We want a remote control robot dinosaur: a T-rex that children from six up drive round the living room. Plan on 100,000 a year, and it has to be cheap. It stands on two feet with nothing else touching the floor, goes forward and back at 0.3 m/s or better on fresh cells, turns on the spot, and copes with a thin rug as well as a hard floor. It should seem alive: the head looks at least 20 degrees to each side, the mouth opens and shuts, the body gives a little when it stops, the tail sways. The eyes light up, it roars, and it notices a hand held in front of its snout. The remote needs at least 15 functions, each on its own key.

Keep the robot within 300 mm long, 145 wide and 225 high, and under 900 g with its cells. The remote can be 140 x 105 x 35 mm. Both run on AA cells from any shop (14.5 mm across and 50.5 long at most). We don't want radio approvals in every country, and the child can always see the toy anyway. It must pass EN 71-1, EN IEC 62115 and ASTM F963. Children will put fingers in the mouth, so no more than 6 N anywhere in there. They will also twist the head, lean on it, lift it by the tail and knock it off a table: 0.9 m onto a hard floor, and nothing may come off.

We make small geared drives and plastic housings for toy brands, with our own toolroom. We can't mould two colours in one shot, and the assembly line is people with hand drivers, so nothing should need adjusting on each robot.

The designer's answer:

I budget 782 g for the robot with its cells, so 7.7 N on the floor, and 136 g for the remote. For abuse I take three cases: 15 N on the brow with the feet held, a jerk of five times the weight (38 N) when it is lifted by the tail, and the 0.9 m fall, which is 6.9 J.

**Getting about on two feet**

Real walking loses at once. With the hip 68 mm up, a leg that swings 10 degrees each way strides 24 mm, so 0.3 m/s would take more than twelve steps a second, each with the weight shifted over one foot. I hide two wheels in each foot instead. The rear one is driven and has a rubber tyre; the front one is free and of smooth acetal. One motor for both feet would be cheaper but can't turn on the spot, so each foot gets its own.

The motor is a size 130, 6 V, 12,500 rpm, giving 0.7 mN m in normal running. A thin rug may drag with a fifth of the weight, 1.5 N. Two stages of 36:10 teeth give 0.7 x 13 x 0.81 = 7.3 mN m, or 0.9 N from both tyres: too little. Three stages give 46.7:1 and 24 mN m, or 2.8 N. At three quarters of its free speed the motor turns the wheel at 201 rpm, and the stretched tyre, 33.7 mm across, makes that 0.35 m/s.

Turning scrubs the free wheels sideways, 62 mm ahead of the driven axle. If they carry two thirds of the weight at a friction of 0.25, that costs 80 N mm. The tyres, 41 mm from the middle, give 2 x 1.4 x 41 = 115 N mm. But the 80 N mm take 2 N of push from tyres that then carry only 2.6 N, a friction of 0.76, so grip decides here and not torque. On a rug the free wheels' drag adds 44 N mm, which makes it 3 N and a friction of 1.2, more than I can count on. Before release both axles must move forward in the feet until the tyres carry half the weight and need only 0.38, or 0.6 on a rug. That takes 10 mm if the free wheels do bear two thirds, but the upper body's 0.11 N m about the hips points to less, so their share must be weighed first; the fronts of the feet and the toes must make room, and a hard start may then tip it back, to be tested.

The same gear case, 58.7 x 23 mm and 13 thick beside the motor's cup, serves both feet, the neck and the jaw, so we tool one gear set and run it at 400,000 a year. Gears and case are moulded acetal, since the case's bores are the shaft's bearings. A small plate on two pegs of the lid centres the motor, which sets the first mesh without adjustment. The drivers chop at 0.45 A, which makes 55 mN m at the output: 6.1 N on a 2.5 mm wide module 0.5 tooth, about 16 MPa with a form factor of 0.3.

**Neck and jaw that give way**

The neck takes a further 38:10 open mesh and the jaw 28:10, both in module 0.8. A rigid drive would fail twice. At the current limit the jaw would pinch with 139 mN m, and at the corner of the mouth, 13.7 mm from the hinge, that is 10 N. A sudden 15 N twist at the snout, 68 mm from the neck's axis, could put 30 N on the output gear's tooth, about 80 MPa, more than acetal bears.

So both shafts carry a slip clutch: a spring presses the sliding pinion on six ribs with 45 degree flanks, and it should click over at about 22 mN m. The jaw then has 62 mN m, or 4.5 N at that corner and 1 N at the front teeth. Within 10 mm of the hinge it would still be more than 6 N, so a wall across the jaw, 17 mm ahead of the hinge, and a lip under the palate just behind it keep fingers out. With the jaw wide open the two overlap by 1.9 mm; over the jaw's lugs, where the lip has to be shorter, a slit of less than 3 mm is left. The neck has 84 mN m. Its axis leans 22 degrees, so turning the head, about 130 g with its centre some 30 mm off the axis, needs 0.13 x 9.81 x 30 x sin 22 x sin 25 = 6 mN m. Two hard stops and a centre switch tell the controller where the head is; an encoder would add cost for nothing a child sees.

**A body that nods**

Driven hips would need two more motors, and rigid ones look dead. Each leg turns 10 degrees both ways on a hollow acetal connector in the torso's flank, against a coil spring that lies in windows of both. Compressed from 17.2 to 12 mm it pushes with 3.9 N at 15.5 mm from the axis, so both give 0.12 N m. I estimate the upper body's forward moment at 0.11 N m. That is close on purpose: a stiffer preload would stop the nod. If the body comes out 15% heavier it leans some two degrees. A lug on the leg, 17 mm from the axis, ends the swing. Fifteen newtons on the brow, 132 mm above the hips, is 2 N m, or 59 N on each lug, shared over 27 mm² of plastic.

The tail needs no motor. Four links hang on upright pegs and swing 6.25 degrees each way as the robot turns. Arms are set by hand against a squeezed rubber washer.

**Shells, colours and falls**

At this volume steel moulds pay for every shell. I choose ABS: it is tough, glossy and takes cement. Walls are 2 mm, and 3 mm on trunk, thighs, toes, cheeks, jaw and tail, where a fall lands; that is 2.25 times the bending strength. Torso, legs and arms split lengthwise, because hips and shoulders run through the flanks and everything inside can then be laid in one half. Without two-colour moulding, the robot's blue pieces are separate polycarbonate mouldings, cemented in place, and the hip and arm caps also hide screws. Grey toes, claws and tail bands are trapped or cemented.

**Cells, boards and leads**

Four AA cells give 6 V. Side by side they need 58.6 mm, and the flanks leave 53 mm, so they lie two over two in a box behind the belly door, with the main board on its roof. Plastic lips let a cell's nub reach its contact but hold a flat end 0.9 mm off, so a reversed cell does nothing. Both doors close with captive M2.5 screws in steel nuts, and two lugs are heat-staked over each nut.

The remote works by infrared, which avoids radio approvals. Behind the snout window sit the receiver, in a black tube, and an infrared lamp on each side of it, so the same receiver can notice a hand. The remote has 17 keys on one silicone mat with carbon pills, over a single board.

Two leads pass each hip through the hollow connector and part at a plug inside it. The head's leads run up through the hollow neck; it only turns 25 degrees each way, so a slack loop is enough. On the main board, battery, motor, speaker and switch leads use different plug series, so that none fits where it does harm.

**Closing it up**

The gear cases are closed first, then legs, arms, head and tail. The left torso half lies in a nest and takes the battery box, neck drive, head, chest plate and tail; the right half goes on with four screws. The legs plug in and are screwed on from outside, then come hip caps, cells and door. Caps are cemented, so a leg repair breaks a hip cap.

**Check against the brief**

One change is not yet in the model: it still has both axles, and the fronts of the feet and the toes, in their old places.

- Robot size: met. 264 x 130 x 200 mm at rest; under 270 long and about 211 high with body tilted and head turned.
- Remote size: met, 126 x 93 x 31 mm.
- Mass under 900 g: 782 g budgeted, to be weighed.
- Speed: met by calculation, 0.35 m/s on fresh cells.
- Turning on the spot: missed on a rug with the axles where they are; enough torque on hard floor, but the tyres' grip is to be tested, there and on a rug.
- Thin rug: to be tested. The soles clear the floor by only 2.8 mm, so deeper pile will drag.
- Two feet only: met. Sudden braking or a hard start may still tip it, to be tested.
- Head 20 degrees: met, 25. Keys: met in number, 17 for the 15 functions asked; which function each one has must still be settled.
- Moving mouth, lit eyes, roar: met, with a jaw that opens 25 degrees, a lamp behind each eye and a 28 mm loudspeaker. Nod and tail sway: to be tested.
- AA cells, no radio: met.
- Mouth under 6 N: 4.5 N at the corner by calculation, and the wall and the lip keep fingers from getting nearer the hinge. The clutch's slip torque is to be tested.
- Hand sensing and remote link: to be tested.
- Twisting, leaning, tail lift, 0.9 m fall and the toy standards: to be tested. The feet have no clutch, so a hard shove by hand drives their gears backwards; that is the weakest spot I know of. It stays open: the tooth load with a child pressing the robot down must be worked out before release, and if it is too high the feet need a slip clutch too.
- No two-colour moulding, no adjustment: met.
- Cheap: not costed; parts, moulds and hand work must be priced before we order tools. Four motors are the price of the movements.

design.py (build123d, millimetres) builds the pieces and their assembly, and ends with product, the parts list, where each made piece names the folder of its shop programs. Its other words: bodies: what moves as one, the first standing still; joins: how the copies of a body hold; joints: a tree, each at 0 in the pose drawn; flexible: thin and springy; stops: copies that meet at the end of a range; couples: gears, screws, belts and cables; rolls: how it runs on the floor; springs: their two ends; cables: drawn only; order: each copy with the way it comes from, and how far; show: about six seconds of the product at work; set: formed after fitting; along: threaded on before the wire is fixed; beside: lies by the product; bends: pressed aside as the other moves; yearly: how many are made in a year; spec: the ratings, loads, sizes and flows of such a product; drives: what moves each axis. Part 1 of 5:

FILE: design.py
"""Infrared toy T-rex with its gamepad remote. It faces -y; +x is its left side; the hip axis lies over y = 0."""
import math
from functools import cache

from build123d import *


WALL = 2  # of shells
STOUT = 3  # of trunk, thighs, toes, cheeks, jaw and tail, which take the knocks of a fall
DRAFT = math.tan(math.radians(1.5))
FINE_DRAFT = math.tan(math.radians(0.7))  # on ribs, bosses and bores
CORE_DRAFT = math.tan(math.radians(0.55))  # on core pins
SHUT_OFF = math.tan(math.radians(5))  # on the edges of windows and seams, where the mould's halves shut on each other
BLADE_LEAN = math.tan(math.radians(3))  # on the long blades that shut on the core of the battery box
CORNER, ROOT = 0.8, 0.6  # inside radii: between the walls of a shell; at the roots of ribs and bosses, and in the gear case
SUNK = 0.05  # how far a rounded root runs into the faces that it joins
PLAY = 0.25  # between mouldings that move on each other
S = "smooth"  # marks a point of an outline that the curve runs through without a corner

# Tapping screws: diameter, length, head, pilot hole, clearance hole, boss
BIG = dict(d=2.6, long=8, head=4.9, pilot=2.1, clear=2.8, boss=5.2)
SMALL = dict(d=2.2, long=6.5, head=4.2, pilot=1.7, clear=2.4, boss=4.4)
SPIGOT = 1.2  # a boss enters its mate's socket this far
WELL = 2.6  # a boss with a screw's well is this much thicker than its mate
SEAT = 1.5  # plastic under a screw's head

# Blue caps: diameter, height
HIP_CAP, CHEEK_CAP, ANKLE_CAP, ARM_CAP, EYE = (22.4, 6), (18, 4), (14, 3.8), (14, 3.2), (20, 7)
CAP_PEG, CAP_WALL = 3, 1.3

# Gear case, the same in both feet, the neck and the jaw: x runs from the motor to the output, z from the lid's outside
MODULE, PINION_TEETH, WHEEL_TEETH, SHIFT, BACKLASH = 0.5, 10, 36, 0.3, 0.1
STAGE_RATIO = WHEEL_TEETH / PINION_TEETH
STAGE = MODULE * (PINION_TEETH + WHEEL_TEETH) / 2
OUTPUT = 3 * STAGE
CASE_FRONT, CASE_BACK, CASE_HALF, CASE_THICK, CASE_WALL = -12.8, OUTPUT + 11.4, 11.5, 13, 1.3
CASE_SCREWS = [(-10.3, 0), (OUTPUT + 8.9, 8.9), (OUTPUT + 8.9, -8.9)]
PIN, RUNNING, PRESSED = 2, 2.12, 1.98  # steel pins, the bores that run on them, and those that are pressed on their knurls
SHAFT, SHAFT_BEARING, SHAFT_END, SHAFT_CONE, GRIP = 3, 3.08, 2.5, 0.4, 0.02  # output shafts: the thinner end takes a wheel or a star, so that no knurl passes a bore
SHAFT_COLLAR, BEARING_BOSS = (3.8, 5.05), (5.6, 1)  # diameter and foot; diameter and height on the case
OUTPUT_GATE = 2.6  # radius at which the output gear's hub is gated
GEAR_PIN, GEAR_PIN_FEET = 10, (0.9, 2.15)  # each is captive between a socket of the lid and one of the case
FACE, COMPOUND_HIGH, GEAR_LEVELS, END_PLAY = 2.5, 6.1, (1.9, 5.2, 7.9), 0.15
MOTOR_D, MOTOR_FLATS, MOTOR_BODY, MOTOR_SHAFT, MOTOR_BOSS, MOTOR_TAB, MOTOR_FRONT = 20.1, 15.1, 25, 6, (6.1, 1.6), (6.6, 2.4), 6.5  # size 130
MOTOR_RPM, MOTOR_TORQUE, MOTOR_STALL, MESH_EFFICIENCY = 12500, 0.0007, 0.0036, 0.9
MOTOR_AMPS, LIMIT_AMPS = 1, 0.45  # stalled, and where the drivers chop
MOTOR_PLATE, MOTOR_PEGS, MOTOR_PEG = 1.5, (-7.4, 7.4), 2
MOTOR_BACK = MOTOR_FRONT + MOTOR_BODY + 0.05
# Slip clutch, from the lid outward: washer, spring, sliding pinion, and the star whose ribs lie in its grooves
CLUTCH_WASHER, CLUTCH_SPRING = (7, 3.2, 0.5), dict(wire=0.4, outer=4.4, active_coils=4, free_length=8.8, fitted_length=5.1)
CLUTCH_FOOT = CLUTCH_WASHER[2] + CLUTCH_SPRING["fitted_length"]
CLUTCH_TEETH, CLUTCH_FACE, CLUTCH_END, CLUTCH_D, CLUTCH_RIBS, CLUTCH_LIFT, CLUTCH_SLIP = 4, 10.8, 13.8, 6.4, 6, 0.5, 0.022
COARSE, SECTOR_FACE = 0.8, (6, 9.4)  # module of the open meshes at neck and jaw, and where their sectors lie

# Legs: outlines as (y, z). Thigh and foot are one moulding; the ankle is styling
LEG_SEAM, LEG_INSIDE, FOOT_INSIDE, SOLE = 43, 30, 21.5, 2.8
HIP, ANKLE = (0, 68), (14, 28)
THIGH = [(-34, 37), (-39, 47, S), (-42.5, 58), (-38, 73, S), (-27, 86, S), (-9, 96.5, S), (14, 101), (9, 66), (-4, 37)]
HAUNCH = [(-12, 46), (-12, 88), (12, 98), (22, 93, S), (27.5, 84, S), (29, 73, S), (26, 61, S), (19, 50), (8, 41)]
SHIN = [(-32.5, 22), (-32.5, 50), (-3, 56), (-3, 22)]
STRUT = [(-12, 20), (-12, 58), (14, 54), (22, 49), (23, 45), (19.5, 38), (19.5, 20)]
HEEL = [(-9, 3.1), (-9, 34), (24.5, 34), (30, 29.6), (36.5, 24.5, S), (41.5, 16, S), (44, 7), (42, 5), (32.4, 5), (32, 3.1)]
FOOT_FRONT = [(-53, SOLE), (-42, 29), (-36.5, 29), (-35, 31)]
FOOT_OUTER = [*FOOT_FRONT, (-4, 31), (6, 13), (22, 13), (25, SOLE)]
FOOT_INNER = [*FOOT_FRONT, (29.8, 31), (31, SOLE)]
FOOT_PLAN = [(10, -60), (58, -60), (63.5, -46), (60.5, -9), (49, 34), (10, 34)]  # (x, y) at the sole
LEAD_BOX = [(-31, 24), (-10, 24), (-10, 41), (-31, 41)]
LEG_STUD, ANKLE_RING, ANKLE_BLOCK = (6.6, 1.6), 8, [(11.5, 12.4), (20, 12.4), (20, 19.4), (11.5, 19.4)]  # the stud shuts the screw's well in the lead box
HIP_BEZEL, ANKLE_BEZEL = 59, 50.5  # x of the caps' seats
THIGH_STUDS = [(55.2, -34, 65), (55.9, -30, 68), (56.4, -29.5, 63)]
HAUNCH_RIBS = (62, 67.5, 73)
LEG_JOINT = 40  # x where the halves' bosses meet
LEG_SCREWS = [((-33, 60), 54), ((8, 90), 53), ((-22, 33), 51.5), ((37.2, 13), 46.4), ((12, 45), 48)]  # place, x of the pilot's floor
LEG_RIBS, LEG_RIB, RIB = ((0, 1), (1, 4), (2, 0), (4, 2)), 0.6 * STOUT, 1.2  # from boss to boss, by their numbers
DRIVE_WHEEL, DRIVE_AXLE, FREE_WHEEL, FREE_AXLE, WHEEL_WIDE, TYRE, TYRE_STRETCH = 33, (16, 16.5), 24, (-46, 12), 7.6, 2, 0.4
WHEEL_WELL, WHEEL_WELL_SPAN, WHEEL_WINDOW = 17.5, (20, 85), 13.8  # room for the stretched tyre: radius and angles in the heel, half length in the sole
FOOT_CASE = FOOT_INSIDE + WALL + 0.1  # x of the gear case's lid
WHEEL_FACE = CASE_THICK + 0.6 + WHEEL_WIDE  # from the lid
WHEEL_WEB, WHEEL_HUB, AXLE_TIP = 2.6, CASE_THICK + BEARING_BOSS[1] + 0.5, 24  # the hub's foot and the axle's tip from the lid
AXLE_BOSS, FREE_AXLE_LONG = 4.6, 24
MIDDLE_TOE = [(-79.5, -8), (-77, 3, S), (-73, 13.5, S), (-65, 23.5, S), (-54, 29.5, S), (-30, 32.5), (-30, -8)]
TOE_NAIL = [(-68.5, -8), (-66.2, 27.2), (-57.5, 32.2, S), (-47, 35, S), (-36.4, 35), (-34, -8)]
SIDE_TOE = [(-72.5, -8), (-70.5, 3, S), (-66.5, 13, S), (-58, 20.3, S), (-46, 23.3, S), (-30, 24), (-30, -8)]
TOE_BACK = [(-54.3, 0), *((y - 0.12, z + 0.08) for y, z in FOOT_FRONT[1:])]
TOE_HALF, TOES_HALF, TOE_EAR = 9.5, 18.8, (7.6, 9)  # from the seam

# Hips
HIP_SWING, HIP_JOURNAL, HIP_POSTS, HIP_POST_END, HIP_FLANGE = 10, 17, 5.5, 44, 3.3
HIP_SPRING = dict(wire=0.5, outer=6, active_coils=5, free_length=17.2, fitted_length=12)
HIP_SPRING_ARM, HIP_KEY = 15.5, (5.2, 1.8)  # key: half its length, its thickness
HIP_SPRING_POCKETS = (1.5, 1.3)  # depth in the connector and in the leg: their floors keep the spring's ends on all three seats
STOP_LUG, HIP_STOP, SHOULDER_STOP = (3, 9), (17, 0), (9.5, -70)  # width and length of the lugs; radius and angle of each
LEG_PLUG, LEG_PLUG_X = (9.5, 4.25, 3.2), 23  # an in-line pair of 1.25 pitch

# Torso: its outline on the middle plane and at the flank, and how the section swells between them (x, share)
FLANK_X = 29.5
FLANK_INSIDE = FLANK_X - STOUT
SPINE = [(-66, 111.5), (-67, 99, S), (-63.5, 84, S), (-55, 69, S), (-43, 55.5, S), (-28, 45, S), (-10, 41.2, S), (10, 41, S), (28, 44), (46, 56.5), (44, 108.3),
         (14, 112), (7, 118, S), (-2, 124.5, S), (-12, 132.5)]
FLANK = [(-52, 107.5), (-52.5, 98), (-49.5, 87), (-43.5, 75.5), (-35.5, 65), (-24, 56.5), (-10, 53.5), (5, 53.5), (17, 55.5), (23, 62), (22, 100), (9, 104), (3, 109), (-5, 115), (-16, 122)]
SWELL = [(0, 0), (8, 0.042), (15, 0.12), (21, 0.27), (25.5, 0.5), (28.3, 0.76), (FLANK_X, 1)]
BACK_BLOCK = [(6, 106), (8.5, 121), (38, 116.4), (40.5, 102), (20, 100)]
BACK_STEP_AT, BACK_STEP_LEAN, BACK_STEP = (0, 19.5, 119.3), -9, (6, 9, 3.8)  # half width, half length, top
TORSO_SCREWS = [((-40, 87), 12, 27), ((-36.5, 66), 12, 26), ((26, 89), 11, 25), ((34.8, 109.8), 0, 9)]  # place, x of the joint and of the pilot's floor
FLANK_DISC, SHOULDER_RING, SEAM_DEEP = ((-12, 96), 11.5), 12.6, 0.4
FLANK_SEAMS = [[(-20, 106.4), (-13, 111.4, S), (-5, 113, S), (4.6, 113), (3.6, 100.4)], [(-21.4, 99.4), (-12, 95.4)], [(-25.6, 93), (-24.6, 88.6, S), (-22, 85)],
               [(-59.2, 95), (-53.7, 79.5, S), (-42.6, 65.6)], [(-64, 107.4), (-53, 104.6)], [(17, 99.4), (38.6, 100), (41.6, 105)], [(27, 88.5), (39, 88.5)], [(25.5, 53.4), (41.6, 61.4)]]
FLANK_RIDGE = [(5.6, 108.6), (5.6, 112.6), (13.4, 112.6), (12.4, 109.4)]
COLLAR_BEAD = (0.7, 2.6)  # how far it stands out, and its height
# Chest plate: (x, height) on a plane that looks forward and down
CHEST_LEAN, CHEST_PROUD = 30, 0.8
CHEST_PLATE = [(0, 126.5), (18.5, 125.2), (21, 118), (20.5, 103), (18, 88), (14.5, 75.2), (0, 74.8)]
CHEST_EARS = [(16.4, 100, 4.6), (15, 121.3, -2)]  # x, height, depth of the hole
SHIELD = [(0, 124.2), (8.7, 124.1), (12.4, 120), (1.2, 107.8), (0, 107.7)]
SPEAKER_SLOTS, SPEAKER_AT, SPEAKER_SEAT = (96, 91), 90, 9
SPEAKER_D = 28  # outside diameter
SPEAKER_H = 5  # depth over all
SPEAKER_RIM = 2  # width of the gasket on the rim
SPEAKER_RIM_H = 0.6  # gasket thickness
SPEAKER_TRAY = 2.6  # basket depth, rim to floor
SPEAKER_FLOOR = 22  # diameter of the basket's floor
SPEAKER_CUP = 13.5  # magnet cup diameter
SPEAKER_VENT = 2.2  # vents in the floor
BUTTON_BOARD, BUTTON_SCREWS, BUTTON_AT, BUTTON_SEAT, BUTTON_SWITCH_HIGH, BUTTON_TRAVEL = (37, 105.4, 118), (15.7, 109), 115, 3.4, 2.5, 0.4
BUTTON_PEG_GAP = 0.8  # between the button's pegs and the board
# Battery box and main board
CELL_D, CELL_LONG, CELL_PITCH = 14.3, 50.3, 14.7  # IEC LR6
CELL_SPRING = dict(wire=0.5, outer=4.8, active_coils=3, free_length=6.6, fitted_length=4)  # 4 N on the shortest cell, of 49.2; elastic until it is solid
STRIP, PIP, CONTACT_WINDOW = 0.2, (2.6, 0.24), (3.6, 3.6, 5.7)  # pip: diameter, height; window: half its width, its edges
CONTACT_EDGES, CONTACT_LOW, CONTACT_HIGH, CONTACT_PAD, BARB = (5.5, 5.95), 4.5, 7.3, 0.8, 0.26  # half widths of the inner and the outer level's plates
LIP, LIP_GAP = 1.12, 9.9  # a cell's nub, 1 high at least, reaches the pip between the lips; its flat end stays 0.9 off
CONTACT_Y = (CELL_LONG + CELL_SPRING["fitted_length"] + PIP[1]) / 2 + STRIP
BAY_LONG, BAY_HALF, BAY_WALL, BAY_Y, BAY_ROOF, BAY_RIM = 2 * (CONTACT_Y + CONTACT_PAD), 14.9, 1.4, -1, 76.3, (50.4, 46.5)
BAY_RIBS, BAY_NOTCH, BAY_BACKING = (-24, 23), 50.2, (-9, 11)
BAY_SCREWS, BAY_EAR = [(-35.2, 74.5), (32, 69)], (12.4, 13.9)  # hold the box in the left half
CELL_DEPTH, RIBBON = 7.4, (10, 0.12)
CELL_LEVELS = (BAY_ROOF - CELL_DEPTH - CELL_PITCH, BAY_ROOF - CELL_DEPTH)
DOOR = [(0, -44), (9, -43.6), (16.4, -37), (17.6, -28), (17.6, 27), (8, 36.6), (0, 37)]  # (x, y)
DOOR_SCREWS, DOOR_EAR = (-35.2, 33.1), 55
CAPTIVE = dict(d=2.5, long=8, head=5, high=2.1, waist=1.9, waist_long=4.8, clear=2.7, boss=7.6)  # the doors' screws
CLIP, NUT, NUT_DEEP = (4.5, 0.5), (5, 2), 5.3  # DIN 6799 1.9; ISO 4032 M2.5, and how far it lies below the screw's head
NUT_BOSS_TOP = NUT_DEEP + NUT[1] + 0.3
NUT_LUG, NUT_LUG_SET, NUT_LUG_MOULDED = (2.8, 3.5, 0.2), (1.7, 0.8), (2.55, 1.55)  # width, outer radius and bevel; inner radius and height over the nut, as staked and as moulded
BOARD, MAIN_BOARD, MAIN_BOARD_Z, MAIN_BOARD_SCREWS = 1.2, (21, -33, 31), 80.6, (-22, 21.5)

# Battery, motors, speaker and switches each have a series of plug of their own, so that no lead fits a socket where it would do harm: JST EH, PH and ZH, Molex PicoBlade
BATTERY_PITCH, MOTOR_PITCH, SPEAKER_PITCH, SENSOR_PITCH = 2.5, 2, 1.5, 1.25
# Plugs on the main board: x, y, pins, pitch; a lane on its right side is kept low for the neck motor to pass
PLUGS = {"battery": (17, 17.2, 2, BATTERY_PITCH), "left foot": (17, 9, 2, MOTOR_PITCH), "neck": (17, 1.5, 2, MOTOR_PITCH), "head": (17, -18, 8, MOTOR_PITCH),
         "right foot": (-17, 9, 2, MOTOR_PITCH), "centre": (-7, 13, 2, SENSOR_PITCH), "button": (-17, -18.5, 2, SENSOR_PITCH), "speaker": (-17, -26, 2, SPEAKER_PITCH)}
PLUG_HIGH, LEAD, LOOM = 6, 0.9, 1.5
SENSOR_PLUGS = {"loom": (0, 8.2, 6), "lamps": (0, 3, 5)}
BUTTON_PADS, REMOTE_PADS = (-14.5, -1.8), (-36, -2)

# Neck: its axis leans forward with the collar
NECK_AT, NECK_LEAN, NECK_TURN, NECK_SWING = (0, -35.7, 125), 22, 11, 25
COLLAR_R, COLLAR_TOP, NECK_TOP, NECK_END, NECK_JOURNAL, NECK_SCREWS = 25, 2.5, 11.5, -0.5, 20, 6.2
NECK_TEETH, NECK_CASE, NECK_LUG, LEAF_SWITCH, CRADLE = 38, -14, (2, 17), (18.4, 21.4, -12.6, -9.6), 4.5
LEAF_AT, LEAF, LEAF_GAP, LEAF_PUSH = 19.5, 0.1, 0.35, 0.9  # the centre switch's moving leaf, its thickness, the contact's gap and the lug's stroke
NECK_REACH = COARSE * (NECK_TEETH + PINION_TEETH) / 2
PINION_ROOM = 0.8  # round and over the teeth of the neck's clutch pinion, whose spring lifts it by its end play

# Head: half outlines (x, y) at each height
HEAD = {126: [(0, -124.8), (23, -118.2), (28, -113.5), (31.2, -106), (33.2, -84), (31.6, -58), (27.5, -38), (18, -25.5), (0, -19.5)],
        148: [(0, -124.1), (22.6, -117.5), (27.5, -112.9), (30.6, -105.5), (32.6, -84), (31, -58), (26.8, -38), (17.5, -26), (0, -20)],
        165: [(0, -123.1), (21.4, -116.8), (26.3, -112.2), (29.5, -105), (31.4, -84), (29.8, -58), (25.4, -39), (16.5, -27.8), (0, -22)],
        179: [(0, -121), (19.3, -115.4), (24.3, -111), (27.6, -104), (29.2, -84), (27.6, -60), (22.5, -43), (14, -33), (0, -28.5)],
        191: [(0, -110), (14.5, -105.6), (17.5, -102), (19.8, -97), (22.6, -82), (22, -65), (18, -53), (11, -45.5), (0, -42.5)]}
HEAD_CREASES = (1, 3, 6)
CROWN_AT, CROWN = (0, -77), [(190, 0.95), (193.5, 0.84), (196.4, 0.58), (198, 0.24)]  # height, share of the top outline
UPPER_TEETH = [(-130, 152.6), (-118.3, 151), (-112.6, 143.2), (-111.4, 143.2), (-107, 149.6), (-93.5, 148.5), (-84.6, 137.2), (-83.4, 137.2), (-74.6, 146.3)]
LOWER_TEETH = [(-130, 147.3), (-120.2, 147.3), (-118.9, 149.8), (-118.1, 149.8), (-112.4, 142.2), (-94.6, 147.6), (-84.2, 136), (-74.4, 145.5), (-72, 145)]  # with the jaw shut
CHIN = [(-128, 137.5, 141), (-112, 131.5, 137), (-95, 127, 133.5), (-78, 124, 131), (-58, 122.4, 130)]  # y, z in the middle, z at the side
JAW_AXIS, JAW_OPEN, JAW_WIDE, JAW_PIN, CHEEK_R, CHEEK_SEAT = (-56, 143), 23, 25, (3, 60), 13, 31.6
JAW_TEETH, JAW_LUG, JAW_EYE, JAW_FINGER, JAW_CASE_X, PALATE_LEAN = 28, (22.8, 26.3), 4.2, 9, 7, 6
JAW_KEY, JAW_SECTOR_FACE = (7.5, 225), JAW_LUG[0] - 0.18  # radius and angle of the screw that holds the sector on the lug
MOUTH_WALL, MOUTH_LIP = (17, 144.8), (13.2, 135.8, 140)  # keep fingers from the hinge: distance ahead of it, z of the free edge; the lip's second edge clears the jaw's lugs
JAW_REACH = COARSE * (JAW_TEETH + PINION_TEETH) / 2
EYE_AT, EYE_FLOOR, EYE_CORNER = (-64.7, 173), 23.5, (-97, 177.5)
HEAD_STUDS = [(25.3, -41.5, 167.5), (24.1, -36.8, 166), (25.3, -39, 162)]
WINDOW = [(0, -118.4), (1.5, -118.2), (14.2, -109.4), (13.6, -106.9), (7, -109.4), (0, -110.3)]  # (x, y)
SKULL_SEAM = (-31.6, 160, 172)  # a point (y, z) that it leans about, and its top
HEAD_SCREWS = [(20, -105.5, 170), (13.5, -36.6, 160)]  # where the bosses meet
SENSOR_BOARD, SENSOR_Y, SENSOR_TAB = (13, 166, 185), -106.5, (9, 188.4)  # half width, bottom, top; the tab reaches up behind the window
RECEIVER_AT, LAMPS_AT, LIGHT_GUARD = 184.8, (6.8, 186.7), (3.5, 1.9, 1.3)  # z; x and z; half width and half height inside, wall
WINDOW_LENSES, CHIN_PIT = [(0, -114.4), (6.8, -112.3), (-6.8, -112.3)], (0, -108, 130.7)
# Brow: y, then (x, z) of its eave, its ridge and its inner edge
BROW = [(-88, (31, 176.8), (28.6, 182.4), (26.8, 183.8)), (-82, (32, 180.4), (25.6, 190.4), (22.6, 191.4)), (-72, (33.2, 184.6), (26.8, 195.4), (21, 192.6)),
        (-62, (33.4, 185.8), (28, 200), (18.6, 193.2)), (-51, (31.4, 182), (25.6, 195.6), (17.6, 191.6)), (-41, (27.2, 175.8), (21, 188.8), (13.8, 186.6)),
        (-33, (22.6, 170), (16.4, 181.8), (12.2, 180.6)), (-27.5, (17.6, 170.6), (12, 176), (9, 175))]
BROW_PEGS, BROW_PEG_END = [(24, -71), (22.6, -55)], 185.4

# Arms
ARM_SEAM, SHOULDER, ELBOW, ARM_INSIDE, ARM_SWING = 43, (-35, 105), (-55, 97), 31.2, (-8, 17)
SHOULDER_PAD = [(-54.5, 112.5), (-46, 118, S), (-35, 122.3, S), (-22, 125), (-22.6, 116.6), (-42.3, 104.2), (-43.8, 82.5), (-51, 82)]
FOREARM = [(-47, 111), (-66, 110.6), (-72.5, 108), (-74.3, 101, S), (-72, 93, S), (-66, 86.5, S), (-58, 83.2, S), (-47, 82.6)]
TALON = [(-71, 105), (-80, 105), (-84, 107.3), (-89, 101, S), (-92.5, 92, S), (-92.6, 82), (-88.6, 81), (-83.5, 88.5, S), (-78, 93, S), (-71, 94.5)]
THUMB = [(-71, 98), (-85.5, 94), (-85, 86, S), (-83.6, 79.4), (-80.4, 79), (-72, 86)]
KNUCKLE, ARM_SCREW, ARM_JOINT, ARM_CAP_SEAT = ((-71, 90.5), 6.5), (-67.5, 103), 40.5, 47
SHOULDER_PIN, SHOULDER_KEY, SHOULDER_END, WASHER = 8, (6.4, 2.4), 41, (14.2, 8.1, 2)

# Tail: y, underside, top and half width of the grey rings; a section as shares of half width and height
TAIL = [(41, 57, 106.3, 18.4), (61, 63.2, 107.6, 16), (82, 71.2, 108.6, 13.2), (103, 81, 110, 10.3), (124, 91, 112, 7.4)]
TAIL_SECTION = [(0, 0), (0.3, 0.015), (0.85, 0.27), (1, 0.62), (0.85, 0.83), (0.28, 0.985), (0, 1)]
TAIL_SWING, TAIL_PEG, TAIL_RISE, TAIL_WALL, LINK_SUNK = 6.25, 3.4, 12, 1.3, (2, 1.3)
RING_EDGES = [((53, 46, 56), (64.5, 57.5, 69)), ((74.5, 68, 77), (85.5, 79, 88.5)), ((95.5, 89, 97.5), (106.5, 98.5, 108))]  # y at top, side and underside
GATE_PIN, GATE_PIN_AT, GATE_LUG = 2.2, (3, 8), (2.6, 10)  # diameter; its end behind and below the top of the next pivot; width and length of the lug that it stands on
TIP_EDGE, TIP = (119, 108, 116), [(130, 96.4, 113.6, 6.2), (136, 103.4, 114.8, 4.4), (139.5, 108.6, 114.6, 2.2)]

# Remote: x across, y up, the keys toward +z
REMOTE_AT, REMOTE_FACING = (95, -158, 57.8), -48
REMOTE = [(0, 27.5), (20, 27), (23, 32.5), (28, 35), (52, 23.5), (55.5, 16), (58, -1), (63, -37), (58.8, -38.5), (57.5, -44), (40.5, -47.6), (33.5, -43), (31.5, -33), (24, -28.8), (0, -28.6)]
REMOTE_FRONT, REMOTE_BACK, REMOTE_DOOR, REMOTE_DOOR_CUP = 8.8, 19, 1.4, (7.8, 2.2)
PAD_AT, PAD_R, KEY_R, KEY_GAP, KEY_TOP, KEY_FLANGE = 31.5, (8.3, 16), 6.3, 2, 10.6, (5.7, 6.7, 0.75)
PAD_KEY_SPAN, KEY_DOME, KEY_STROKE, PILL = (35, 55), 1.2, 0.8, (2.5, 0.5)  # half the angle of a side key and of an upper or lower one
PAD_RING, REMOTE_STUD, EMITTER_RIBS, GRIP_RIBS = 19.8, (50, 16.4), (14.6, 17.4), range(-4, -29, -4)
REMOTE_SEAMS = [[(9.4, 11.6), (17.6, 11.6)], [(52.4, -1), (59, -1)], [(3, -9.8), (4.2, -15.4)], [(35.4, -34), (54, -30.6)]]
SHOULDER_PANEL = [(24.6, 22.3), (24, 26), (28.6, 30.4), (45.4, 22.3)]
CENTRE_KEY, ARC_R, BAR_KEYS, BAR_KEY, KEY_ROW, OVAL_AT, OVAL_KEY, OVAL_LEAN = (0, 2), (8.4, 12), (16, 29), (11, 5.6), -21, 42.5, (7, 12), 12
GRIP_TIP, GRIP_LEAN, GRIP_D, GRIP_LONG = (49, -45.8), 12, 17, 12.2
EMITTER, SHOULDER_STRIP = (11, 16.5, 29.5, 12.1), ((33, 32.6), (47, 25.9))
REMOTE_SCREWS, REMOTE_BOARD_SCREWS, REMOTE_BOARD_Z, MAT = [(46, -35), (31, 25)], (12, -12), 1, 1
REMOTE_BOARD = [(0, 21), (20, 21), (24, 19), (49, 16), (49, -27), (34, -27), (30, -25.2), (0, -25.2)]
REMOTE_RIBS = [((43, 38), (43, -52)), ((28.7, 10), (66, 10)), ((28.7, -16), (66, -19.4)), ((43, -4), (66, -4)), ((15, 14), (15, 32)), ((15, -18), (15, -34))]
REMOTE_BAY_Y, REMOTE_BAY_FLOOR, REMOTE_DOOR_SCREWS = -2, -2.4, 34


# ---- Shapes that the pieces are built from

X, Y, Z = Vector(1, 0, 0), Vector(0, 1, 0), Vector(0, 0, 1)


def contour(points, plane):
    """A closed outline on a plane: straight from corner to corner, curved through the points marked S."""
    edges, run = [], []
    for point in [*points, points[0]]:
        run.append(plane.from_local_coords(point[:2]))
        if len(point) == 2 and len(run) > 1:
            edges.append(Edge.make_spline(run, parameters=list(range(len(run)))) if len(run) > 2 else Edge.make_line(*run))
            run = run[-1:]
    return Wire(edges)


def inset(points, by):
    """The same outline, further in."""
    pairs = list(zip(points, [*points[1:], points[0]]))
    hand = math.copysign(1, sum(a[0] * b[1] - a[1] * b[0] for a, b in pairs))
    normals = [Vector(a[1] - b[1], b[0] - a[0]).normalized() * hand for a, b in pairs]
    moves = [(m + n) * (by / max(1 + m.dot(n), 0.3)) for m, n in zip([normals[-1], *normals], normals)]
    return [(p[0] + v.X, p[1] + v.Y, *p[2:]) for p, v in zip(points, moves)]


def blend(a, b, share):
    return [(p[0] + (q[0] - p[0]) * share, p[1] + (q[1] - p[1]) * share, *p[2:]) for p, q in zip(a, b)]


def both_sides(half):
    """A whole outline from its half at u >= 0."""
    return [*half, *((-p[0], *p[1:]) for p in reversed(half) if p[0])]


def rectangle(u0, u1, v0, v1):
    return [(u0, v0), (u1, v0), (u1, v1), (u0, v1)]


def polar(centre, radius, angle):
    return centre[0] + radius * math.cos(math.radians(angle)), centre[1] + radius * math.sin(math.radians(angle))


def arc(centre, radius, start, end, steps=4):
    return [(*polar(centre, radius, start + (end - start) * k / steps), *([S] if 0 < k < steps else [])) for k in range(steps + 1)]


def seam(points, wide=0.6):
    """The outline of a narrow band along an open line."""
    spots = [Vector(p[:2]) for p in points]
    ways = [((b - p).normalized() if b != p else Vector()) + ((p - a).normalized() if a != p else Vector()) for a, p, b in zip([spots[0], *spots], spots, [*spots[1:], spots[-1]])]
    edge = lambda hand: [(*tuple(spot + way.normalized().cross(Z) * (hand * wide / 2))[:2], *p[2:]) for p, spot, way in zip(points, spots, ways)]
    return [*edge(1), *edge(-1)[::-1]]


def side(x):
    """The plane at x, with outlines as (y, z)."""
    return Plane.YZ.offset(x)


def prism(points, plane, start, end, draft=0.0):
    """An outline extruded from start to end; with draft it narrows on the way."""
    if not draft:
        return Solid.extrude(Face(contour(points, plane.offset(start))), plane.z_dir * (end - start))
    return Solid.make_loft([contour(points, plane.offset(start)), contour(inset(points, draft * abs(end - start)), plane.offset(end))], True)


def hollowed(steps, wall):
    """Steps (depth, inset) of a surface that lies a wall further in; a small bevel vanishes there."""
    inner = [(0, steps[0][1] + wall), *inset([(-99, steps[0][1]), *steps[1:], (steps[-1][0], 99), (-99, 99)], wall)[1:len(steps)]]
    return [step for step, after in zip(inner, [*inner[1:], (99, 99)]) if after[0] > step[0]]


def terraced(points, plane, steps, wall=0.0, way=1):
    """A faceted pad: the outline on the plane, then at each (depth, inset). With wall: the room inside it."""
    steps = hollowed([(0, 0), *steps], wall) if wall else [(0, 0), *steps]
    return Solid.make_loft([contour(inset(points, by), plane.offset(way * depth)) for depth, by in steps], True)


def rod(at, way, d, length, draft=0.0):
    """A cylinder of diameter d at its start; with draft it widens on the way."""
    plane = Plane(at, z_dir=way)
    return Solid.make_cone(d / 2, d / 2 + draft * length, length, plane) if draft else Solid.make_cylinder(d / 2, length, plane)


def turned(points, at=(0, 0, 0), way=Z):
    """An outline (radius, height) revolved about an axis."""
    return Plane(at, z_dir=way) * Solid.revolve(Face(contour(points, Plane.XZ)), 360, Axis.Z)


def block(x0, x1, y0, y1, z0, z1):
    return Solid.make_box(abs(x1 - x0), abs(y1 - y0), abs(z1 - z0), Plane((min(x0, x1), min(y0, y1), min(z0, z1))))


def rib(a, b, plane, top, root, thick=1.1):
    """A rib from a to b, standing along the plane's normal; it thickens toward its root."""
    across = Vector(a[1] - b[1], b[0] - a[0]).normalized() * (thick / 2)
    return prism([(p[0] + k * across.X, p[1] + k * across.Y) for p, k in ((a, 1), (a, -1), (b, -1), (b, 1))], plane, top, root, -FINE_DRAFT)


def united(*solids):
    return solids[0].fuse(*solids[1:])


def round_floor(room, way, radius):
    """A room with the edges of its furthest face along that way rounded."""
    return room.fillet(radius, room.faces().sort_by(Axis((0, 0, 0), way))[-1].edges())


def round_joints(ribs, way):
    """Ribs, walls and bosses that stand along that way as one solid, rounded where they run into each other."""
    grid = united(*ribs).solid()
    return grid.fillet(CORNER, [edge for edge in new_edges(*ribs, combined=grid) if abs(edge.tangent_at().dot(way)) > 0.9])


def round_roots(room, ribs, radius=ROOT):
    """What is left of a room round its ribs, which are rounded where they stand on its floor and walls."""
    left = room.cut(ribs).solid()
    return left.fillet(radius, new_edges(room, ribs, combined=left))


def cove(half):
    """Half the section (across, height) of the rounded root of a rib or boss; its ends run out just under the floor and the flank."""
    centre = (half + ROOT - SUNK, ROOT - SUNK)
    return [(0, -1), (centre[0], -1), *arc(centre, ROOT, 270, 180), (0, centre[1])]


def rib_root(floor, a, b, way, thick):
    """The root of a rib that stands along that way on a flat floor, and whose top runs from a to b."""
    normal = floor.normal_at()
    start, end = (top - way * ((top - floor.center()).dot(normal) / way.dot(normal)) for top in (a, b))
    plane = Plane(start, x_dir=way.cross(end - start), z_dir=end - start)
    slope = -normal.dot(plane.x_dir) / normal.dot(plane.y_dir)
    half = thick / 2 + FINE_DRAFT * (a - start).length
    return prism([(u, v + slope * u, *mark) for u, v, *mark in both_sides(cove(half))], plane, 0, (end - start).length)


def tie(a, b, way, deep, thick, d):
    """A rib whose top runs from the middle of one boss to that of another, rounded into both; it reaches that deep along the way."""
    half = (b - a).length / 2
    with BuildPart() as web:
        with BuildSketch(Plane((a + b) / 2, x_dir=b - a, z_dir=way)) as plan:
            Rectangle(2 * half, thick)
            with Locations((-half, 0), (half, 0)):
                Circle(d / 2)
            fillet([corner for corner in plan.vertices() if abs(corner.Y) > thick / 4], ROOT)
        extrude(amount=deep, taper=-math.degrees(math.atan(FINE_DRAFT)))
    return web.part


def screw_boss(at, way, length, screw=BIG):
    """A boss whose free end lies at that point."""
    return rod(at, way, screw["boss"], length, FINE_DRAFT)


def pilot_hole(at, way, length, screw=BIG):
    d = screw["pilot"]
    return turned([(0, -0.2), (d / 2 + 0.3, -0.2), (d / 2 + 0.3, 0), (d / 2 + 0.04, 0.4), (d / 2 + 0.04 - CORE_DRAFT * length, length), (0, length)], at, way)


def well_boss(at, way, length, screw=BIG):
    return rod(at, way, screw["boss"] + WELL, length, FINE_DRAFT)


def screw_well(at, way, length, screw=BIG):
    """From the face at that point: the socket for the mating boss, the hole, and the well that the screw is sunk in."""
    socket, hole, well = screw["boss"] / 2 + 0.1, screw["clear"] / 2, screw["head"] / 2 + 0.25
    return turned([(0, -0.2), (socket + 0.15, -0.2), (socket, SPIGOT), (hole, SPIGOT), (hole, SPIGOT + SEAT), (well, SPIGOT + SEAT),
                   (well + FINE_DRAFT * length, length), (0, length)], at, way)


def captive_well(seat):
    """In a door, about the seat of a screw's head, which looks toward -z: the hole, and the well that the head is sunk in."""
    hole, well = CAPTIVE["clear"] / 2, CAPTIVE["head"] / 2 + 0.25
    return turned([(0, SEAT + 0.2), (hole, SEAT + 0.2), (hole, 0), (well, 0), (well + FINE_DRAFT * 12, -12), (0, -12)], seat)


def nut_pocket(seat, door):
    """Behind a door of that thickness: room for the clip, the hole, and the hexagon that the nut is pressed into from inside."""
    hole, clip = CAPTIVE["clear"] / 2, CLIP[0] / 2 + 0.3
    way = turned([(0, door - 0.2), (clip, door - 0.2), (clip, door + 0.9), (hole, door + 0.9), (hole, NUT_DEEP + 0.1), (0, NUT_DEEP + 0.1)])
    mouth = Solid.make_loft([contour(hexagon(NUT[0] - 2 * GRIP + more), Plane.XY.offset(NUT_DEEP + z)) for z, more in ((0, 0), (NUT[1], 0), (NUT[1] + 0.4, 0.6))], True)
    return Pos(seat) * united(way, mouth)


def nut_lugs(seat, flat, blank):
    """Two lugs on a nut's boss, at the flats that look along that angle. They are heat-staked over the nut, so that its screw can't push it out; blank: upright, as moulded."""
    (wide, outer, bevel), (inner, high) = NUT_LUG, NUT_LUG_MOULDED if blank else NUT_LUG_SET
    lug = terraced(rectangle(inner, outer, -wide / 2, wide / 2), Plane.XY.offset(NUT_DEEP + NUT[1]), [(high - bevel, FINE_DRAFT * (high - bevel)), (high, bevel)])
    return [Pos(seat) * Rot(0, 0, flat + turn) * lug for turn in (0, 180)]


def cap_seat(at, way, d, hole=2.0):
    """The recess that a blue cap is cemented in, with the hole for its peg; at: the middle of its floor."""
    peg = CAP_PEG / 2 + 0.04
    return turned([(0, -hole), (peg, -hole), (peg, 0), (d / 2 + 0.05, 0), (d / 2 + 0.2, 6), (0, 6)], at, way)


def stud(at, way, d=2.6):
    """A styling rivet."""
    return turned([(0, -1.2), (d / 2 + 0.1, -1.2), (d / 2, 0), (d * 0.36, d * 0.25, S), (d * 0.15, d * 0.35), (0, d * 0.35)], at, way)


def mirrored(shape):
    with BuildPart() as other:
        add(shape.mirror(Plane.YZ))
    return other.part


def gear(teeth, low, high, shift, first=0.0, span=None, module=MODULE):
    """Involute teeth about Z with one tooth at the angle first. span: only the teeth between two angles, as a sector."""
    pitch, pressure = module * teeth / 2, math.radians(20)
    base, tip, root = pitch * math.cos(pressure), pitch + module * (1 + shift), pitch - module * (1.25 - shift)
    involute = lambda r: math.tan(a := math.acos(min(base / r, 1))) - a
    thick = module * (math.pi / 2 + 2 * shift * math.tan(pressure)) - BACKLASH / 2
    half = lambda r: math.degrees(thick / (2 * pitch) + involute(pitch) - involute(r))
    foot = max(base, root)
    flank = [(root, ()), ((foot + tip) / 2 - 0.1, (S,)), (tip, ())]
    angles = [first + 360 * k / teeth for k in range(-teeth, teeth)]
    points = [(0, 0)] if span else []
    for angle in [a for a in angles if span[0] <= a <= span[1]] if span else angles[teeth:]:
        points += [(*polar((0, 0), r, angle - half(r)), *mark) for r, mark in flank] + [(*polar((0, 0), r, angle + half(r)), *mark) for r, mark in flank[::-1]]
    return prism(points, Plane.XY, low, high)


def bore(d, low, high, at=(0, 0)):
    """A hole along Z with a lead-in at both ends."""
    r = d / 2
    return turned([(0, low), (r + 0.2, low), (r, low + 0.2), (r, high - 0.2), (r + 0.2, high), (0, high)], (*at, 0))


# ---- Frames of the sub-assemblies

NECK = Pos(NECK_AT) * Rot(NECK_LEAN, 0, 0)
CHEST = Plane((0, 0, 0), x_dir=X, z_dir=(0, -math.cos(math.radians(CHEST_LEAN)), -math.sin(math.radians(CHEST_LEAN))))
NECK_DRIVE = NECK * Plane((0, OUTPUT - NECK_REACH, NECK_CASE), x_dir=-Y, z_dir=-Z).location
JAW_DRIVE = Pos(JAW_CASE_X, JAW_AXIS[0], JAW_AXIS[1] + JAW_REACH) * Rot(-PALATE_LEAN, 0, 0) * Plane((0, -OUTPUT, 0), x_dir=Y, z_dir=-X).location
FOOT_DRIVE = {way: Plane((way * FOOT_CASE, DRIVE_AXLE[0] - OUTPUT, DRIVE_AXLE[1]), x_dir=Y, z_dir=way * X).location for way in (1, -1)}


def point(frame, x=0.0, y=0.0, z=0.0):
    return (frame * Pos(x, y, z)).position


def direction(frame, way):
    return point(frame, *way) - point(frame)


def across(frame, y, z):
    """(y, z) of a point of a frame that leans about X."""
    return tuple(point(frame, 0, y, z))[1:]


def about_x(centre, angle):
    return Pos(0, *centre) * Rot(angle, 0, 0) * Pos(0, -centre[0], -centre[1])


# ---- The drive that feet, neck and jaw share: a 130 motor and three stages of 36 : 10


def case_outline(by=0.0):
    x0, x1, y, cut = CASE_FRONT + by, CASE_BACK - by, CASE_HALF - by, 1.2
    return [(x0, 4 - y), (x0 + 4, -y), (x1 - cut, -y), (x1, cut - y), (x1, y - cut), (x1 - cut, y), (x0 + 4, y), (x0, y - 4)]


def can_outline(room=0.0):
    """The motor's round can with its two flats."""
    angle = math.degrees(math.acos((MOTOR_FLATS / 2 + room) / (MOTOR_D / 2 + room)))
    return [*arc((0, 0), MOTOR_D / 2 + room, angle, 180 - angle, 6), *arc((0, 0), MOTOR_D / 2 + room, 180 + angle, 360 - angle, 6)]


def make_gear_case():
    """Of acetal, since its bores are the output shaft's bearings."""
    floor, end = CASE_THICK - CASE_WALL, MOTOR_BACK
    inside = [rod((*p, CASE_WALL), Z, SMALL["boss"], floor, CORE_DRAFT) for p in CASE_SCREWS]
    inside += [rod((STAGE * k, 0, z + END_PLAY), Z, 4.6, 5, FINE_DRAFT) for k, z in ((1, GEAR_LEVELS[0] + COMPOUND_HIGH), (2, GEAR_LEVELS[1] + COMPOUND_HIGH))]
    with BuildPart() as case:
        add(prism(case_outline(), Plane.XY, CASE_WALL, CASE_THICK, CORE_DRAFT))
        add(prism(can_outline(1.3), Plane.XY, floor, end + 1, CORE_DRAFT))
        add(rod((OUTPUT, 0, CASE_THICK), Z, *BEARING_BOSS, -DRAFT))
        add(round_floor(prism(case_outline(1.1), Plane.XY, CASE_WALL, floor, CORE_DRAFT), Z, ROOT).cut(*inside), mode=Mode.SUBTRACT)
        add(round_floor(prism(can_outline(0.3), Plane.XY, MOTOR_FRONT, end, CORE_DRAFT), Z, ROOT), mode=Mode.SUBTRACT)
        add([pilot_hole((*p, CASE_WALL), Z, 9, SMALL) for p in CASE_SCREWS], mode=Mode.SUBTRACT)
        add([rod((STAGE * k, 0, foot + GEAR_PIN + 0.05), -Z, PIN + 0.06, 4) for k, foot in enumerate(GEAR_PIN_FEET, 1)], mode=Mode.SUBTRACT)
        add(bore(SHAFT_BEARING, floor, CASE_THICK + BEARING_BOSS[1], (OUTPUT, 0)), mode=Mode.SUBTRACT)
        add(turned([(OUTPUT_GATE + r, z) for r, z in ((-0.55, -0.1), (-0.45, 0.4), (0.45, 0.4), (1, -0.1))], (OUTPUT, 0, floor)), mode=Mode.SUBTRACT)  # clears the output gear's gate
        with Locations((0, 0, end)):  # for the motor's rear bearing and its two tags
            Cylinder(MOTOR_BOSS[0] / 2 + 0.1, 3, mode=Mode.SUBTRACT)
            with GridLocations(0, 2 * MOTOR_TAB[0], 1, 2):
                Box(3.4, 2.4, 3, mode=Mode.SUBTRACT)
    return case.part


def make_gear_case_lid():
    plate, bearing = MOTOR_FRONT - MOTOR_PLATE, SHAFT_COLLAR[1] - END_PLAY
    with BuildPart() as lid:
        add(prism(case_outline(), Plane.XY, 0, CASE_WALL))
        chamfer(lid.faces().sort_by(Axis.Z)[0].edges(), 0.5)  # clears the rounded corners of the foot
        for k, level in enumerate(GEAR_LEVELS[:2], 1):  # a pillar under each gear
            add(rod((STAGE * k, 0, level - END_PLAY), -Z, 3.9, level - 1, FINE_DRAFT))
        add(rod((OUTPUT, 0, bearing), -Z, BEARING_BOSS[0], bearing - 1, FINE_DRAFT))
        for y in MOTOR_PEGS:  # the motor plate stands on these
            r = MOTOR_PEG / 2
            add(turned([(0, 1), (r + 0.6, 1), (r + 0.55, plate), (r, plate), (r, MOTOR_FRONT - 0.4), (r - 0.3, MOTOR_FRONT - 0.1), (0, MOTOR_FRONT - 0.1)], (0, y, 0)))
        for y in (-1, 1):  # lips that locate it in the case
            add(block(OUTPUT - 5, OUTPUT + 4, y * (CASE_HALF - 1.2), y * (CASE_HALF - 2.5), 1, CASE_WALL + 1.2))
            add(block(-7, -4.6, y * (CASE_HALF - 1.2), y * (CASE_HALF - 2.5), 1, CASE_WALL + 1.2))
        add([rod((STAGE * k, 0, foot - 0.05), Z, PIN + 0.06, 4) for k, foot in enumerate(GEAR_PIN_FEET, 1)], mode=Mode.SUBTRACT)
        add([rod((OUTPUT, 0, 0), Z, SHAFT_BEARING, bearing), rod((0, 0, 0), Z, PIN + 2.5, CASE_WALL)], mode=Mode.SUBTRACT)  # the hole over the pinion clears its gate
        with Locations(*CASE_SCREWS):
            Cylinder(SMALL["clear"] / 2, 3 * CASE_WALL, mode=Mode.SUBTRACT)
    return lid.part


def make_motor_plate():
    """Centres the motor's front boss on the lid's pegs, and so sets the first mesh; it goes on before the pinion, which is larger than the boss."""
    with BuildPart() as plate:
        with BuildSketch():
            Circle(MOTOR_BOSS[0] / 2 + 1.8)
            SlotCenterToCenter(MOTOR_PEGS[1] - MOTOR_PEGS[0], MOTOR_PEG + 2.6, 90)
        extrude(amount=MOTOR_PLATE)
        add([bore(MOTOR_BOSS[0] + 0.05, 0, MOTOR_PLATE), *(bore(MOTOR_PEG + 0.05, 0, MOTOR_PLATE, (0, y)) for y in MOTOR_PEGS)], mode=Mode.SUBTRACT)
    return plate.part


def make_motor_pinion():
    with BuildPart() as pinion:
        add(gear(PINION_TEETH, 0, FACE + 0.5, SHIFT))
        add(bore(PRESSED, 0, FACE + 0.5), mode=Mode.SUBTRACT)
    return pinion.part


def gear_wheel(low):
    """36 teeth on a rim, with a thinner web."""
    web = [turned([(3.4, z), (3.6, z + way * 0.6), (6.8, z + way * 0.6), (7, z)]) for z, way in ((low, 1), (low + FACE, -1))]
    return gear(WHEEL_TEETH, low, low + FACE, -SHIFT, 180 / WHEEL_TEETH).cut(*web)


def make_compound_gear():
    with BuildPart() as compound:
        add(gear_wheel(0))
        add(gear(PINION_TEETH, FACE, COMPOUND_HIGH, SHIFT))
        add(bore(RUNNING, 0, COMPOUND_HIGH), mode=Mode.SUBTRACT)
    return compound.part


def make_output_gear():
    high = CASE_THICK - CASE_WALL - END_PLAY - GEAR_LEVELS[2]
    with BuildPart() as output:
        add(gear_wheel(0.6))
        add(rod((0, 0, 0), Z, 6.2, high))
        add(bore(SHAFT - GRIP, 0, high), mode=Mode.SUBTRACT)
    return output.part


def clutch_ribs(low, inner, outer):
    """Radial ribs with flanks of 45 degrees both ways, from that height up to the star's face."""
    apex, top = CLUTCH_FACE - CLUTCH_LIFT - 0.2, CLUTCH_FACE + 0.1
    section = [(apex - low, low), (low - apex, low), (top - apex, top), (apex - top, top)]
    return [Rot(0, 0, 360 * k / CLUTCH_RIBS) * prism(section, side(0), inner, outer) for k in range(CLUTCH_RIBS)]


def make_clutch_star():
    """Pressed on the shaft's end. Its ribs lift the pinion against the spring's 4 N and click over at 22 mN m, whichever way it turns."""
    face = CLUTCH_FACE + 0.1
    with BuildPart() as star:
        add(rod((0, 0, face), Z, CLUTCH_D, 1.4))
        add(rod((0, 0, face), Z, SHAFT_END + 2.5, CLUTCH_END - face))
        add(clutch_ribs(CLUTCH_FACE - CLUTCH_LIFT, SHAFT / 2 + 0.2, CLUTCH_D / 2 - 0.15))
        add(bore(SHAFT_END - GRIP, face, CLUTCH_END), mode=Mode.SUBTRACT)
    return star.part


def make_clutch_pinion():
    """Turns and slides on the shaft."""
    with BuildPart() as pinion:
        add(gear(PINION_TEETH, CLUTCH_FOOT, CLUTCH_FOOT + CLUTCH_TEETH, SHIFT, module=COARSE))
        add(rod((0, 0, CLUTCH_FOOT + 1), Z, CLUTCH_D - 0.1, CLUTCH_FACE - CLUTCH_FOOT - 1))
        add(clutch_ribs(CLUTCH_FACE - CLUTCH_LIFT - 0.1, 1, CLUTCH_D), mode=Mode.SUBTRACT)
        add(rod((0, 0, CLUTCH_FOOT), Z, SHAFT_BEARING, CLUTCH_FACE), mode=Mode.SUBTRACT)
    return pinion.part


def shaft_profile(foot, collar, step, tip):
    """An output shaft as (radius, z): the journal from its foot, a collar between two heights, and beyond the step its thinner end."""
    r, end, big = SHAFT / 2, SHAFT_END / 2, SHAFT_COLLAR[0] / 2
    return [(0, foot), (r - 0.3, foot), (r, foot + 0.3), (r, collar[0]), (big, collar[0]), (big, collar[1]), (r, collar[1]), (r, step - SHAFT_CONE), (end, step), (end, tip - 0.3),
            (end - 0.3, tip), (0, tip)]

WHEEL_AXLE = shaft_profile(0.2, (SHAFT_COLLAR[1], GEAR_LEVELS[2]), WHEEL_HUB, AXLE_TIP)
CLUTCH_SHAFT = shaft_profile(-CASE_THICK - BEARING_BOSS[1], (-GEAR_LEVELS[2], -SHAFT_COLLAR[1]), CLUTCH_FACE + 0.1, CLUTCH_END)


def make_wheel_axle():
    with BuildPart() as axle:
        add(turned(WHEEL_AXLE))
    return axle.part


def make_clutch_shaft():
    with BuildPart() as shaft:
        add(turned(CLUTCH_SHAFT))
    return shaft.part


def make_motor():
    """Size 130, 6 V; its front lies on z = 0 and the can toward +z."""
    with BuildPart() as motor:
        with BuildSketch():
            Circle(MOTOR_D / 2)
            Rectangle(MOTOR_FLATS, MOTOR_D, mode=Mode.INTERSECT)
        extrude(amount=MOTOR_BODY)
        fillet(motor.faces().sort_by(Axis.Z)[0].edges(), 0.9)
        fillet(motor.faces().sort_by(Axis.Z)[-1].edges(), 0.5)  # the edge of its moulded end cap
        add(rod((0, 0, -MOTOR_BOSS[1]), Z, MOTOR_BOSS[0], MOTOR_BODY + 2 * MOTOR_BOSS[1] - 0.1))
        add(rod((0, 0, -2), Z, PIN + 0.04, 6), mode=Mode.SUBTRACT)
        add([block(-1, 1, y - 0.2, y + 0.2, MOTOR_BODY, MOTOR_BODY + MOTOR_TAB[1]) for y in (-MOTOR_TAB[0], MOTOR_TAB[0])])
    return motor.part


def make_motor_shaft():
    # Its straight knurl, which bites into the pinion, is drawn smooth
    with BuildPart() as shaft:
        add(rod((0, 0, -MOTOR_SHAFT), Z, PIN, MOTOR_SHAFT + 3.9))
        chamfer(shaft.edges().group_by(Axis.Z)[0], 0.2)
    return shaft.part


def make_motor_capacitor():
    """A ceramic disc that lies on the gear case; its legs are soldered to the motor's tags once these have come through. In the drive's frame."""
    low, x = MOTOR_BACK + 1.05, -5.6
    with BuildPart() as capacitor:
        add(rod((x, 0, low), Z, 3.6, 1.4))
        fillet(capacitor.edges().filter_by(GeomType.CIRCLE), 0.4)
        for way in (1, -1):
            start, end = Vector(x, way * 0.9, low + 0.5), Vector(0.6, way * (MOTOR_TAB[0] - 0.4), low + 0.5)
            with BuildSketch(Plane(start, z_dir=Y * way + X)):
                Circle(0.2)
            sweep(path=Wire.make_polygon([start, start + (Y * way + X) * 0.5, end - 2 * X, end], close=False), transition=Transition.RIGHT)
    return capacitor.part


# ---- Standard parts


@cache
def make_screw(d, long, head):
    """Pan-head tapping screw with a cross recess."""
    high = 0.83 * d
    with BuildPart() as screw:
        add(turned([(0, -long), (0.1 * d, -long), (d / 2, 0.8 * d - long), (d / 2, 0), (head / 2, 0), (head / 2, 0.58 * high), (head / 3, high), (0, high)]))
        with Locations((0, 0, high)):
            Box(0.55 * head, 0.2 * d, high, mode=Mode.SUBTRACT)
            Box(0.2 * d, 0.55 * head, high, mode=Mode.SUBTRACT)
    return screw.part


def make_door_screw():
    """Pan head with a cross recess; the shank is waisted for a clip."""
    r, long, head, high, waist, plain = CAPTIVE["d"] / 2, CAPTIVE["long"], CAPTIVE["head"] / 2, CAPTIVE["high"], CAPTIVE["waist"] / 2, CAPTIVE["waist_long"]
    with BuildPart() as screw:
        add(turned([(0, -long), (r - 0.3, -long), (r, 0.3 - long), (r, -plain), (waist, -plain), (waist, 0), (head, 0), (head, 0.58 * high), (head / 1.5, high), (0, high)]))
        with Locations((0, 0, high)):
            Box(1.1 * head, 0.5, high, mode=Mode.SUBTRACT)
            Box(0.5, 1.1 * head, high, mode=Mode.SUBTRACT)
    return screw.part


def make_door_clip():
    with BuildPart() as clip:
        with BuildSketch():
            Circle(CLIP[0] / 2)
            Circle(CAPTIVE["waist"] / 2, mode=Mode.SUBTRACT)
            Polygon((0, -0.82), (0.7, -0.82), (2.3, -1.1), (2.3, 1.1), (0.7, 0.82), (0, 0.82), align=None, mode=Mode.SUBTRACT)
        extrude(amount=CLIP[1])
    return clip.part


def hexagon(flats):
    return [polar((0, 0), flats / math.sqrt(3), 60 * k) for k in range(6)]


def make_door_nut():
    with BuildPart() as nut:
        add(prism(hexagon(NUT[0]), Plane.XY, 0, NUT[1]))
        Hole(CAPTIVE["d"] / 2)
    return nut.part


def make_pull_ribbon():
    """In the bay's frame: cemented to one side wall, it runs over the inner cells and back along the other wall."""
    wide, thick = RIBBON
    way = lambda by: [(-BAY_HALF - CORE_DRAFT * CELL_PITCH + by, -CELL_PITCH), (by - BAY_HALF, -by), (BAY_HALF - by, -by), (BAY_HALF + CORE_DRAFT * 2 * CELL_PITCH - by, -2 * CELL_PITCH)]
    with BuildPart() as ribbon:
        add(prism([*way(0), *way(thick)[::-1]], Plane.XZ, -wide / 2, wide / 2))
    return ribbon.part


def make_pin(d, long):
    with BuildPart() as pin:
        add(rod((0, 0, 0), Z, d, long))
        chamfer(pin.edges().filter_by(GeomType.CIRCLE), d / 10)
    return pin.part


def make_cell():
    r = CELL_D / 2
    with BuildPart() as cell:
        add(turned([(0, 0), (r - 0.4, 0), (r, 0.5), (r, 48.6), (r - 0.4, 49.1), (2.55, 49.1), (2.55, CELL_LONG), (0, CELL_LONG)]))
    return cell.part


def make_led():
    with BuildPart() as led:
        add(turned([(0, 0), (1.9, 0), (1.9, 1), (1.5, 1), (1.5, 3.66), (1.06, 4.72, S), (0.15, 5.16), (0, 5.16)]))
        add([block(x - 0.25, x + 0.25, -0.25, 0.25, -4, 0) for x in (-1.25, 1.25)])
    return led.part


def make_speaker_basket():
    a, b, g = SPEAKER_D / 2 - SPEAKER_RIM - 0.8, SPEAKER_FLOOR / 2, -SPEAKER_RIM_H
    with BuildPart() as basket:
        with BuildSketch(Plane.XZ):  # 0.5 mm sheet, pressed to a tray with a flat rim
            with BuildLine():
                Polyline((0, -SPEAKER_TRAY), (b, -SPEAKER_TRAY), (a, g), (SPEAKER_D / 2, g), (SPEAKER_D / 2, g - 0.5), (a + 0.5, g - 0.5), (b + 0.4, -SPEAKER_TRAY - 0.5), (0, -SPEAKER_TRAY - 0.5), close=True)
            make_face()
        revolve(axis=Axis.Z)
        with PolarLocations((SPEAKER_CUP + SPEAKER_FLOOR) / 4, 6):
            Cylinder(SPEAKER_VENT / 2, 100, mode=Mode.SUBTRACT)
        with Locations((0, 0, -SPEAKER_H)):
            Cylinder(SPEAKER_CUP / 2, SPEAKER_H - SPEAKER_TRAY, align=(Align.CENTER, Align.CENTER, Align.MIN))  # the magnet in its cup
        fillet(basket.edges().group_by(Axis.Z)[0], 0.5)
    return basket.part


def make_speaker_cone():
    a, g, c = SPEAKER_D / 2 - SPEAKER_RIM, -SPEAKER_RIM_H, SPEAKER_CUP * 0.36
    roll, low = 0.07 * SPEAKER_D, -SPEAKER_TRAY + 0.6
    with BuildPart() as cone:
        with BuildSketch(Plane.XZ):  # rim, roll, cone and dome: one curve drawn twice, 0.25 mm apart
            with BuildLine():
                for up in (0, 0.25):
                    Line((a - 0.02, g + up), (a - 0.8, g + up))
                    ThreePointArc((a - 0.8, g + up), (a - 0.8 - roll / 2, g + up + 0.1 * roll), (a - 0.8 - roll, g + up))
                    Line((a - 0.8 - roll, g + up), (c, low + up))
                    ThreePointArc((c, low + up), (c / 2, low + up + 0.19 * c), (0, low + up + 0.25 * c))
                Line((a - 0.02, g), (a - 0.02, g + 0.25))
                Line((0, low + 0.25 * c), (0, low + 0.25 * c + 0.25))
            make_face()
        revolve(axis=Axis.Z)
    return cone.part


def make_speaker_gasket():
    with BuildPart() as gasket:
        Cylinder(SPEAKER_D / 2, SPEAKER_RIM_H, align=(Align.CENTER, Align.CENTER, Align.MAX))
        Cylinder(SPEAKER_D / 2 - SPEAKER_RIM, SPEAKER_RIM_H, align=(Align.CENTER, Align.CENTER, Align.MAX), mode=Mode.SUBTRACT)
    return gasket.part


def make_speaker_terminals():
    wide = (SPEAKER_FLOOR - SPEAKER_CUP) / 2 - 0.6
    with BuildPart() as terminals:
        with Locations((0, -(SPEAKER_FLOOR + SPEAKER_CUP) / 4, -SPEAKER_TRAY - 0.5)):
            Box(SPEAKER_CUP * 0.38, wide, 0.6, align=(Align.CENTER, Align.CENTER, Align.MAX))
        with Locations((-SPEAKER_CUP * 0.1, -(SPEAKER_FLOOR + SPEAKER_CUP) / 4, -SPEAKER_TRAY - 1.1), (SPEAKER_CUP * 0.1, -(SPEAKER_FLOOR + SPEAKER_CUP) / 4, -SPEAKER_TRAY - 1.1)):
            Cylinder(min(wide, SPEAKER_CUP * 0.2) * 0.4, 0.2, align=(Align.CENTER, Align.CENTER, Align.MAX))  # solder
    return terminals.part


def make_centre_switch():
    """The base of a leaf switch with its fixed leaf, in the neck's frame."""
    fixed = LEAF_AT + LEAF + LEAF_GAP
    with BuildPart() as switch:
        add(block(-3, 3, *LEAF_SWITCH))
        add(block(-1.2, 1.2, fixed, fixed + LEAF, LEAF_SWITCH[3], -2))
    return switch.part


def make_centre_switch_leaf():
    """The lug of the neck gear presses its nose when the head looks ahead; both leaves then bend on together."""
    nose, back = NECK_LUG[1] - LEAF_PUSH, LEAF_AT + LEAF
    with BuildPart() as leaf:
        add(block(-1.2, 1.2, LEAF_AT, back, LEAF_SWITCH[3], -2))
        add(prism([(-3, back), (-3, LEAF_AT - 0.1), (0, nose), (3, LEAF_AT - 0.1), (3, back)], Plane.XY, -4, -2))
        add(prism([(-2.8, LEAF_AT - 0.05), (0, nose + 0.25), (2.8, LEAF_AT - 0.05)], Plane.XY, -4, -2), mode=Mode.SUBTRACT)
    return leaf.part


def make_leg_plug():
    """Plug and socket, mated; the leads leave at both ends."""
    long, wide, high = LEG_PLUG
    with BuildPart() as pair:
        add(block(0, 0.7 * long, -wide / 2, wide / 2, -high / 2, high / 2))
        add(block(0, long, 0.2 - wide / 2, wide / 2 - 0.2, 0.3 - high / 2, high / 2 - 0.3))
    return pair.part


def make_touch_foil():
    with BuildPart() as foil:
        with BuildSketch():
            Ellipse(3.5, 5.5)
        extrude(amount=0.1)
    return foil.part


def coil_spring(spring):
    with BuildPart() as coil:
        add(rod((0, 0, 0), Z, spring["outer"], spring["fitted_length"]))
        add(rod((0, 0, 0), Z, spring["outer"] - 2 * spring["wire"], spring["fitted_length"]), mode=Mode.SUBTRACT)
    return coil.part


def make_hip_spring():
    return coil_spring(HIP_SPRING)


def make_clutch_spring():
    return coil_spring(CLUTCH_SPRING)
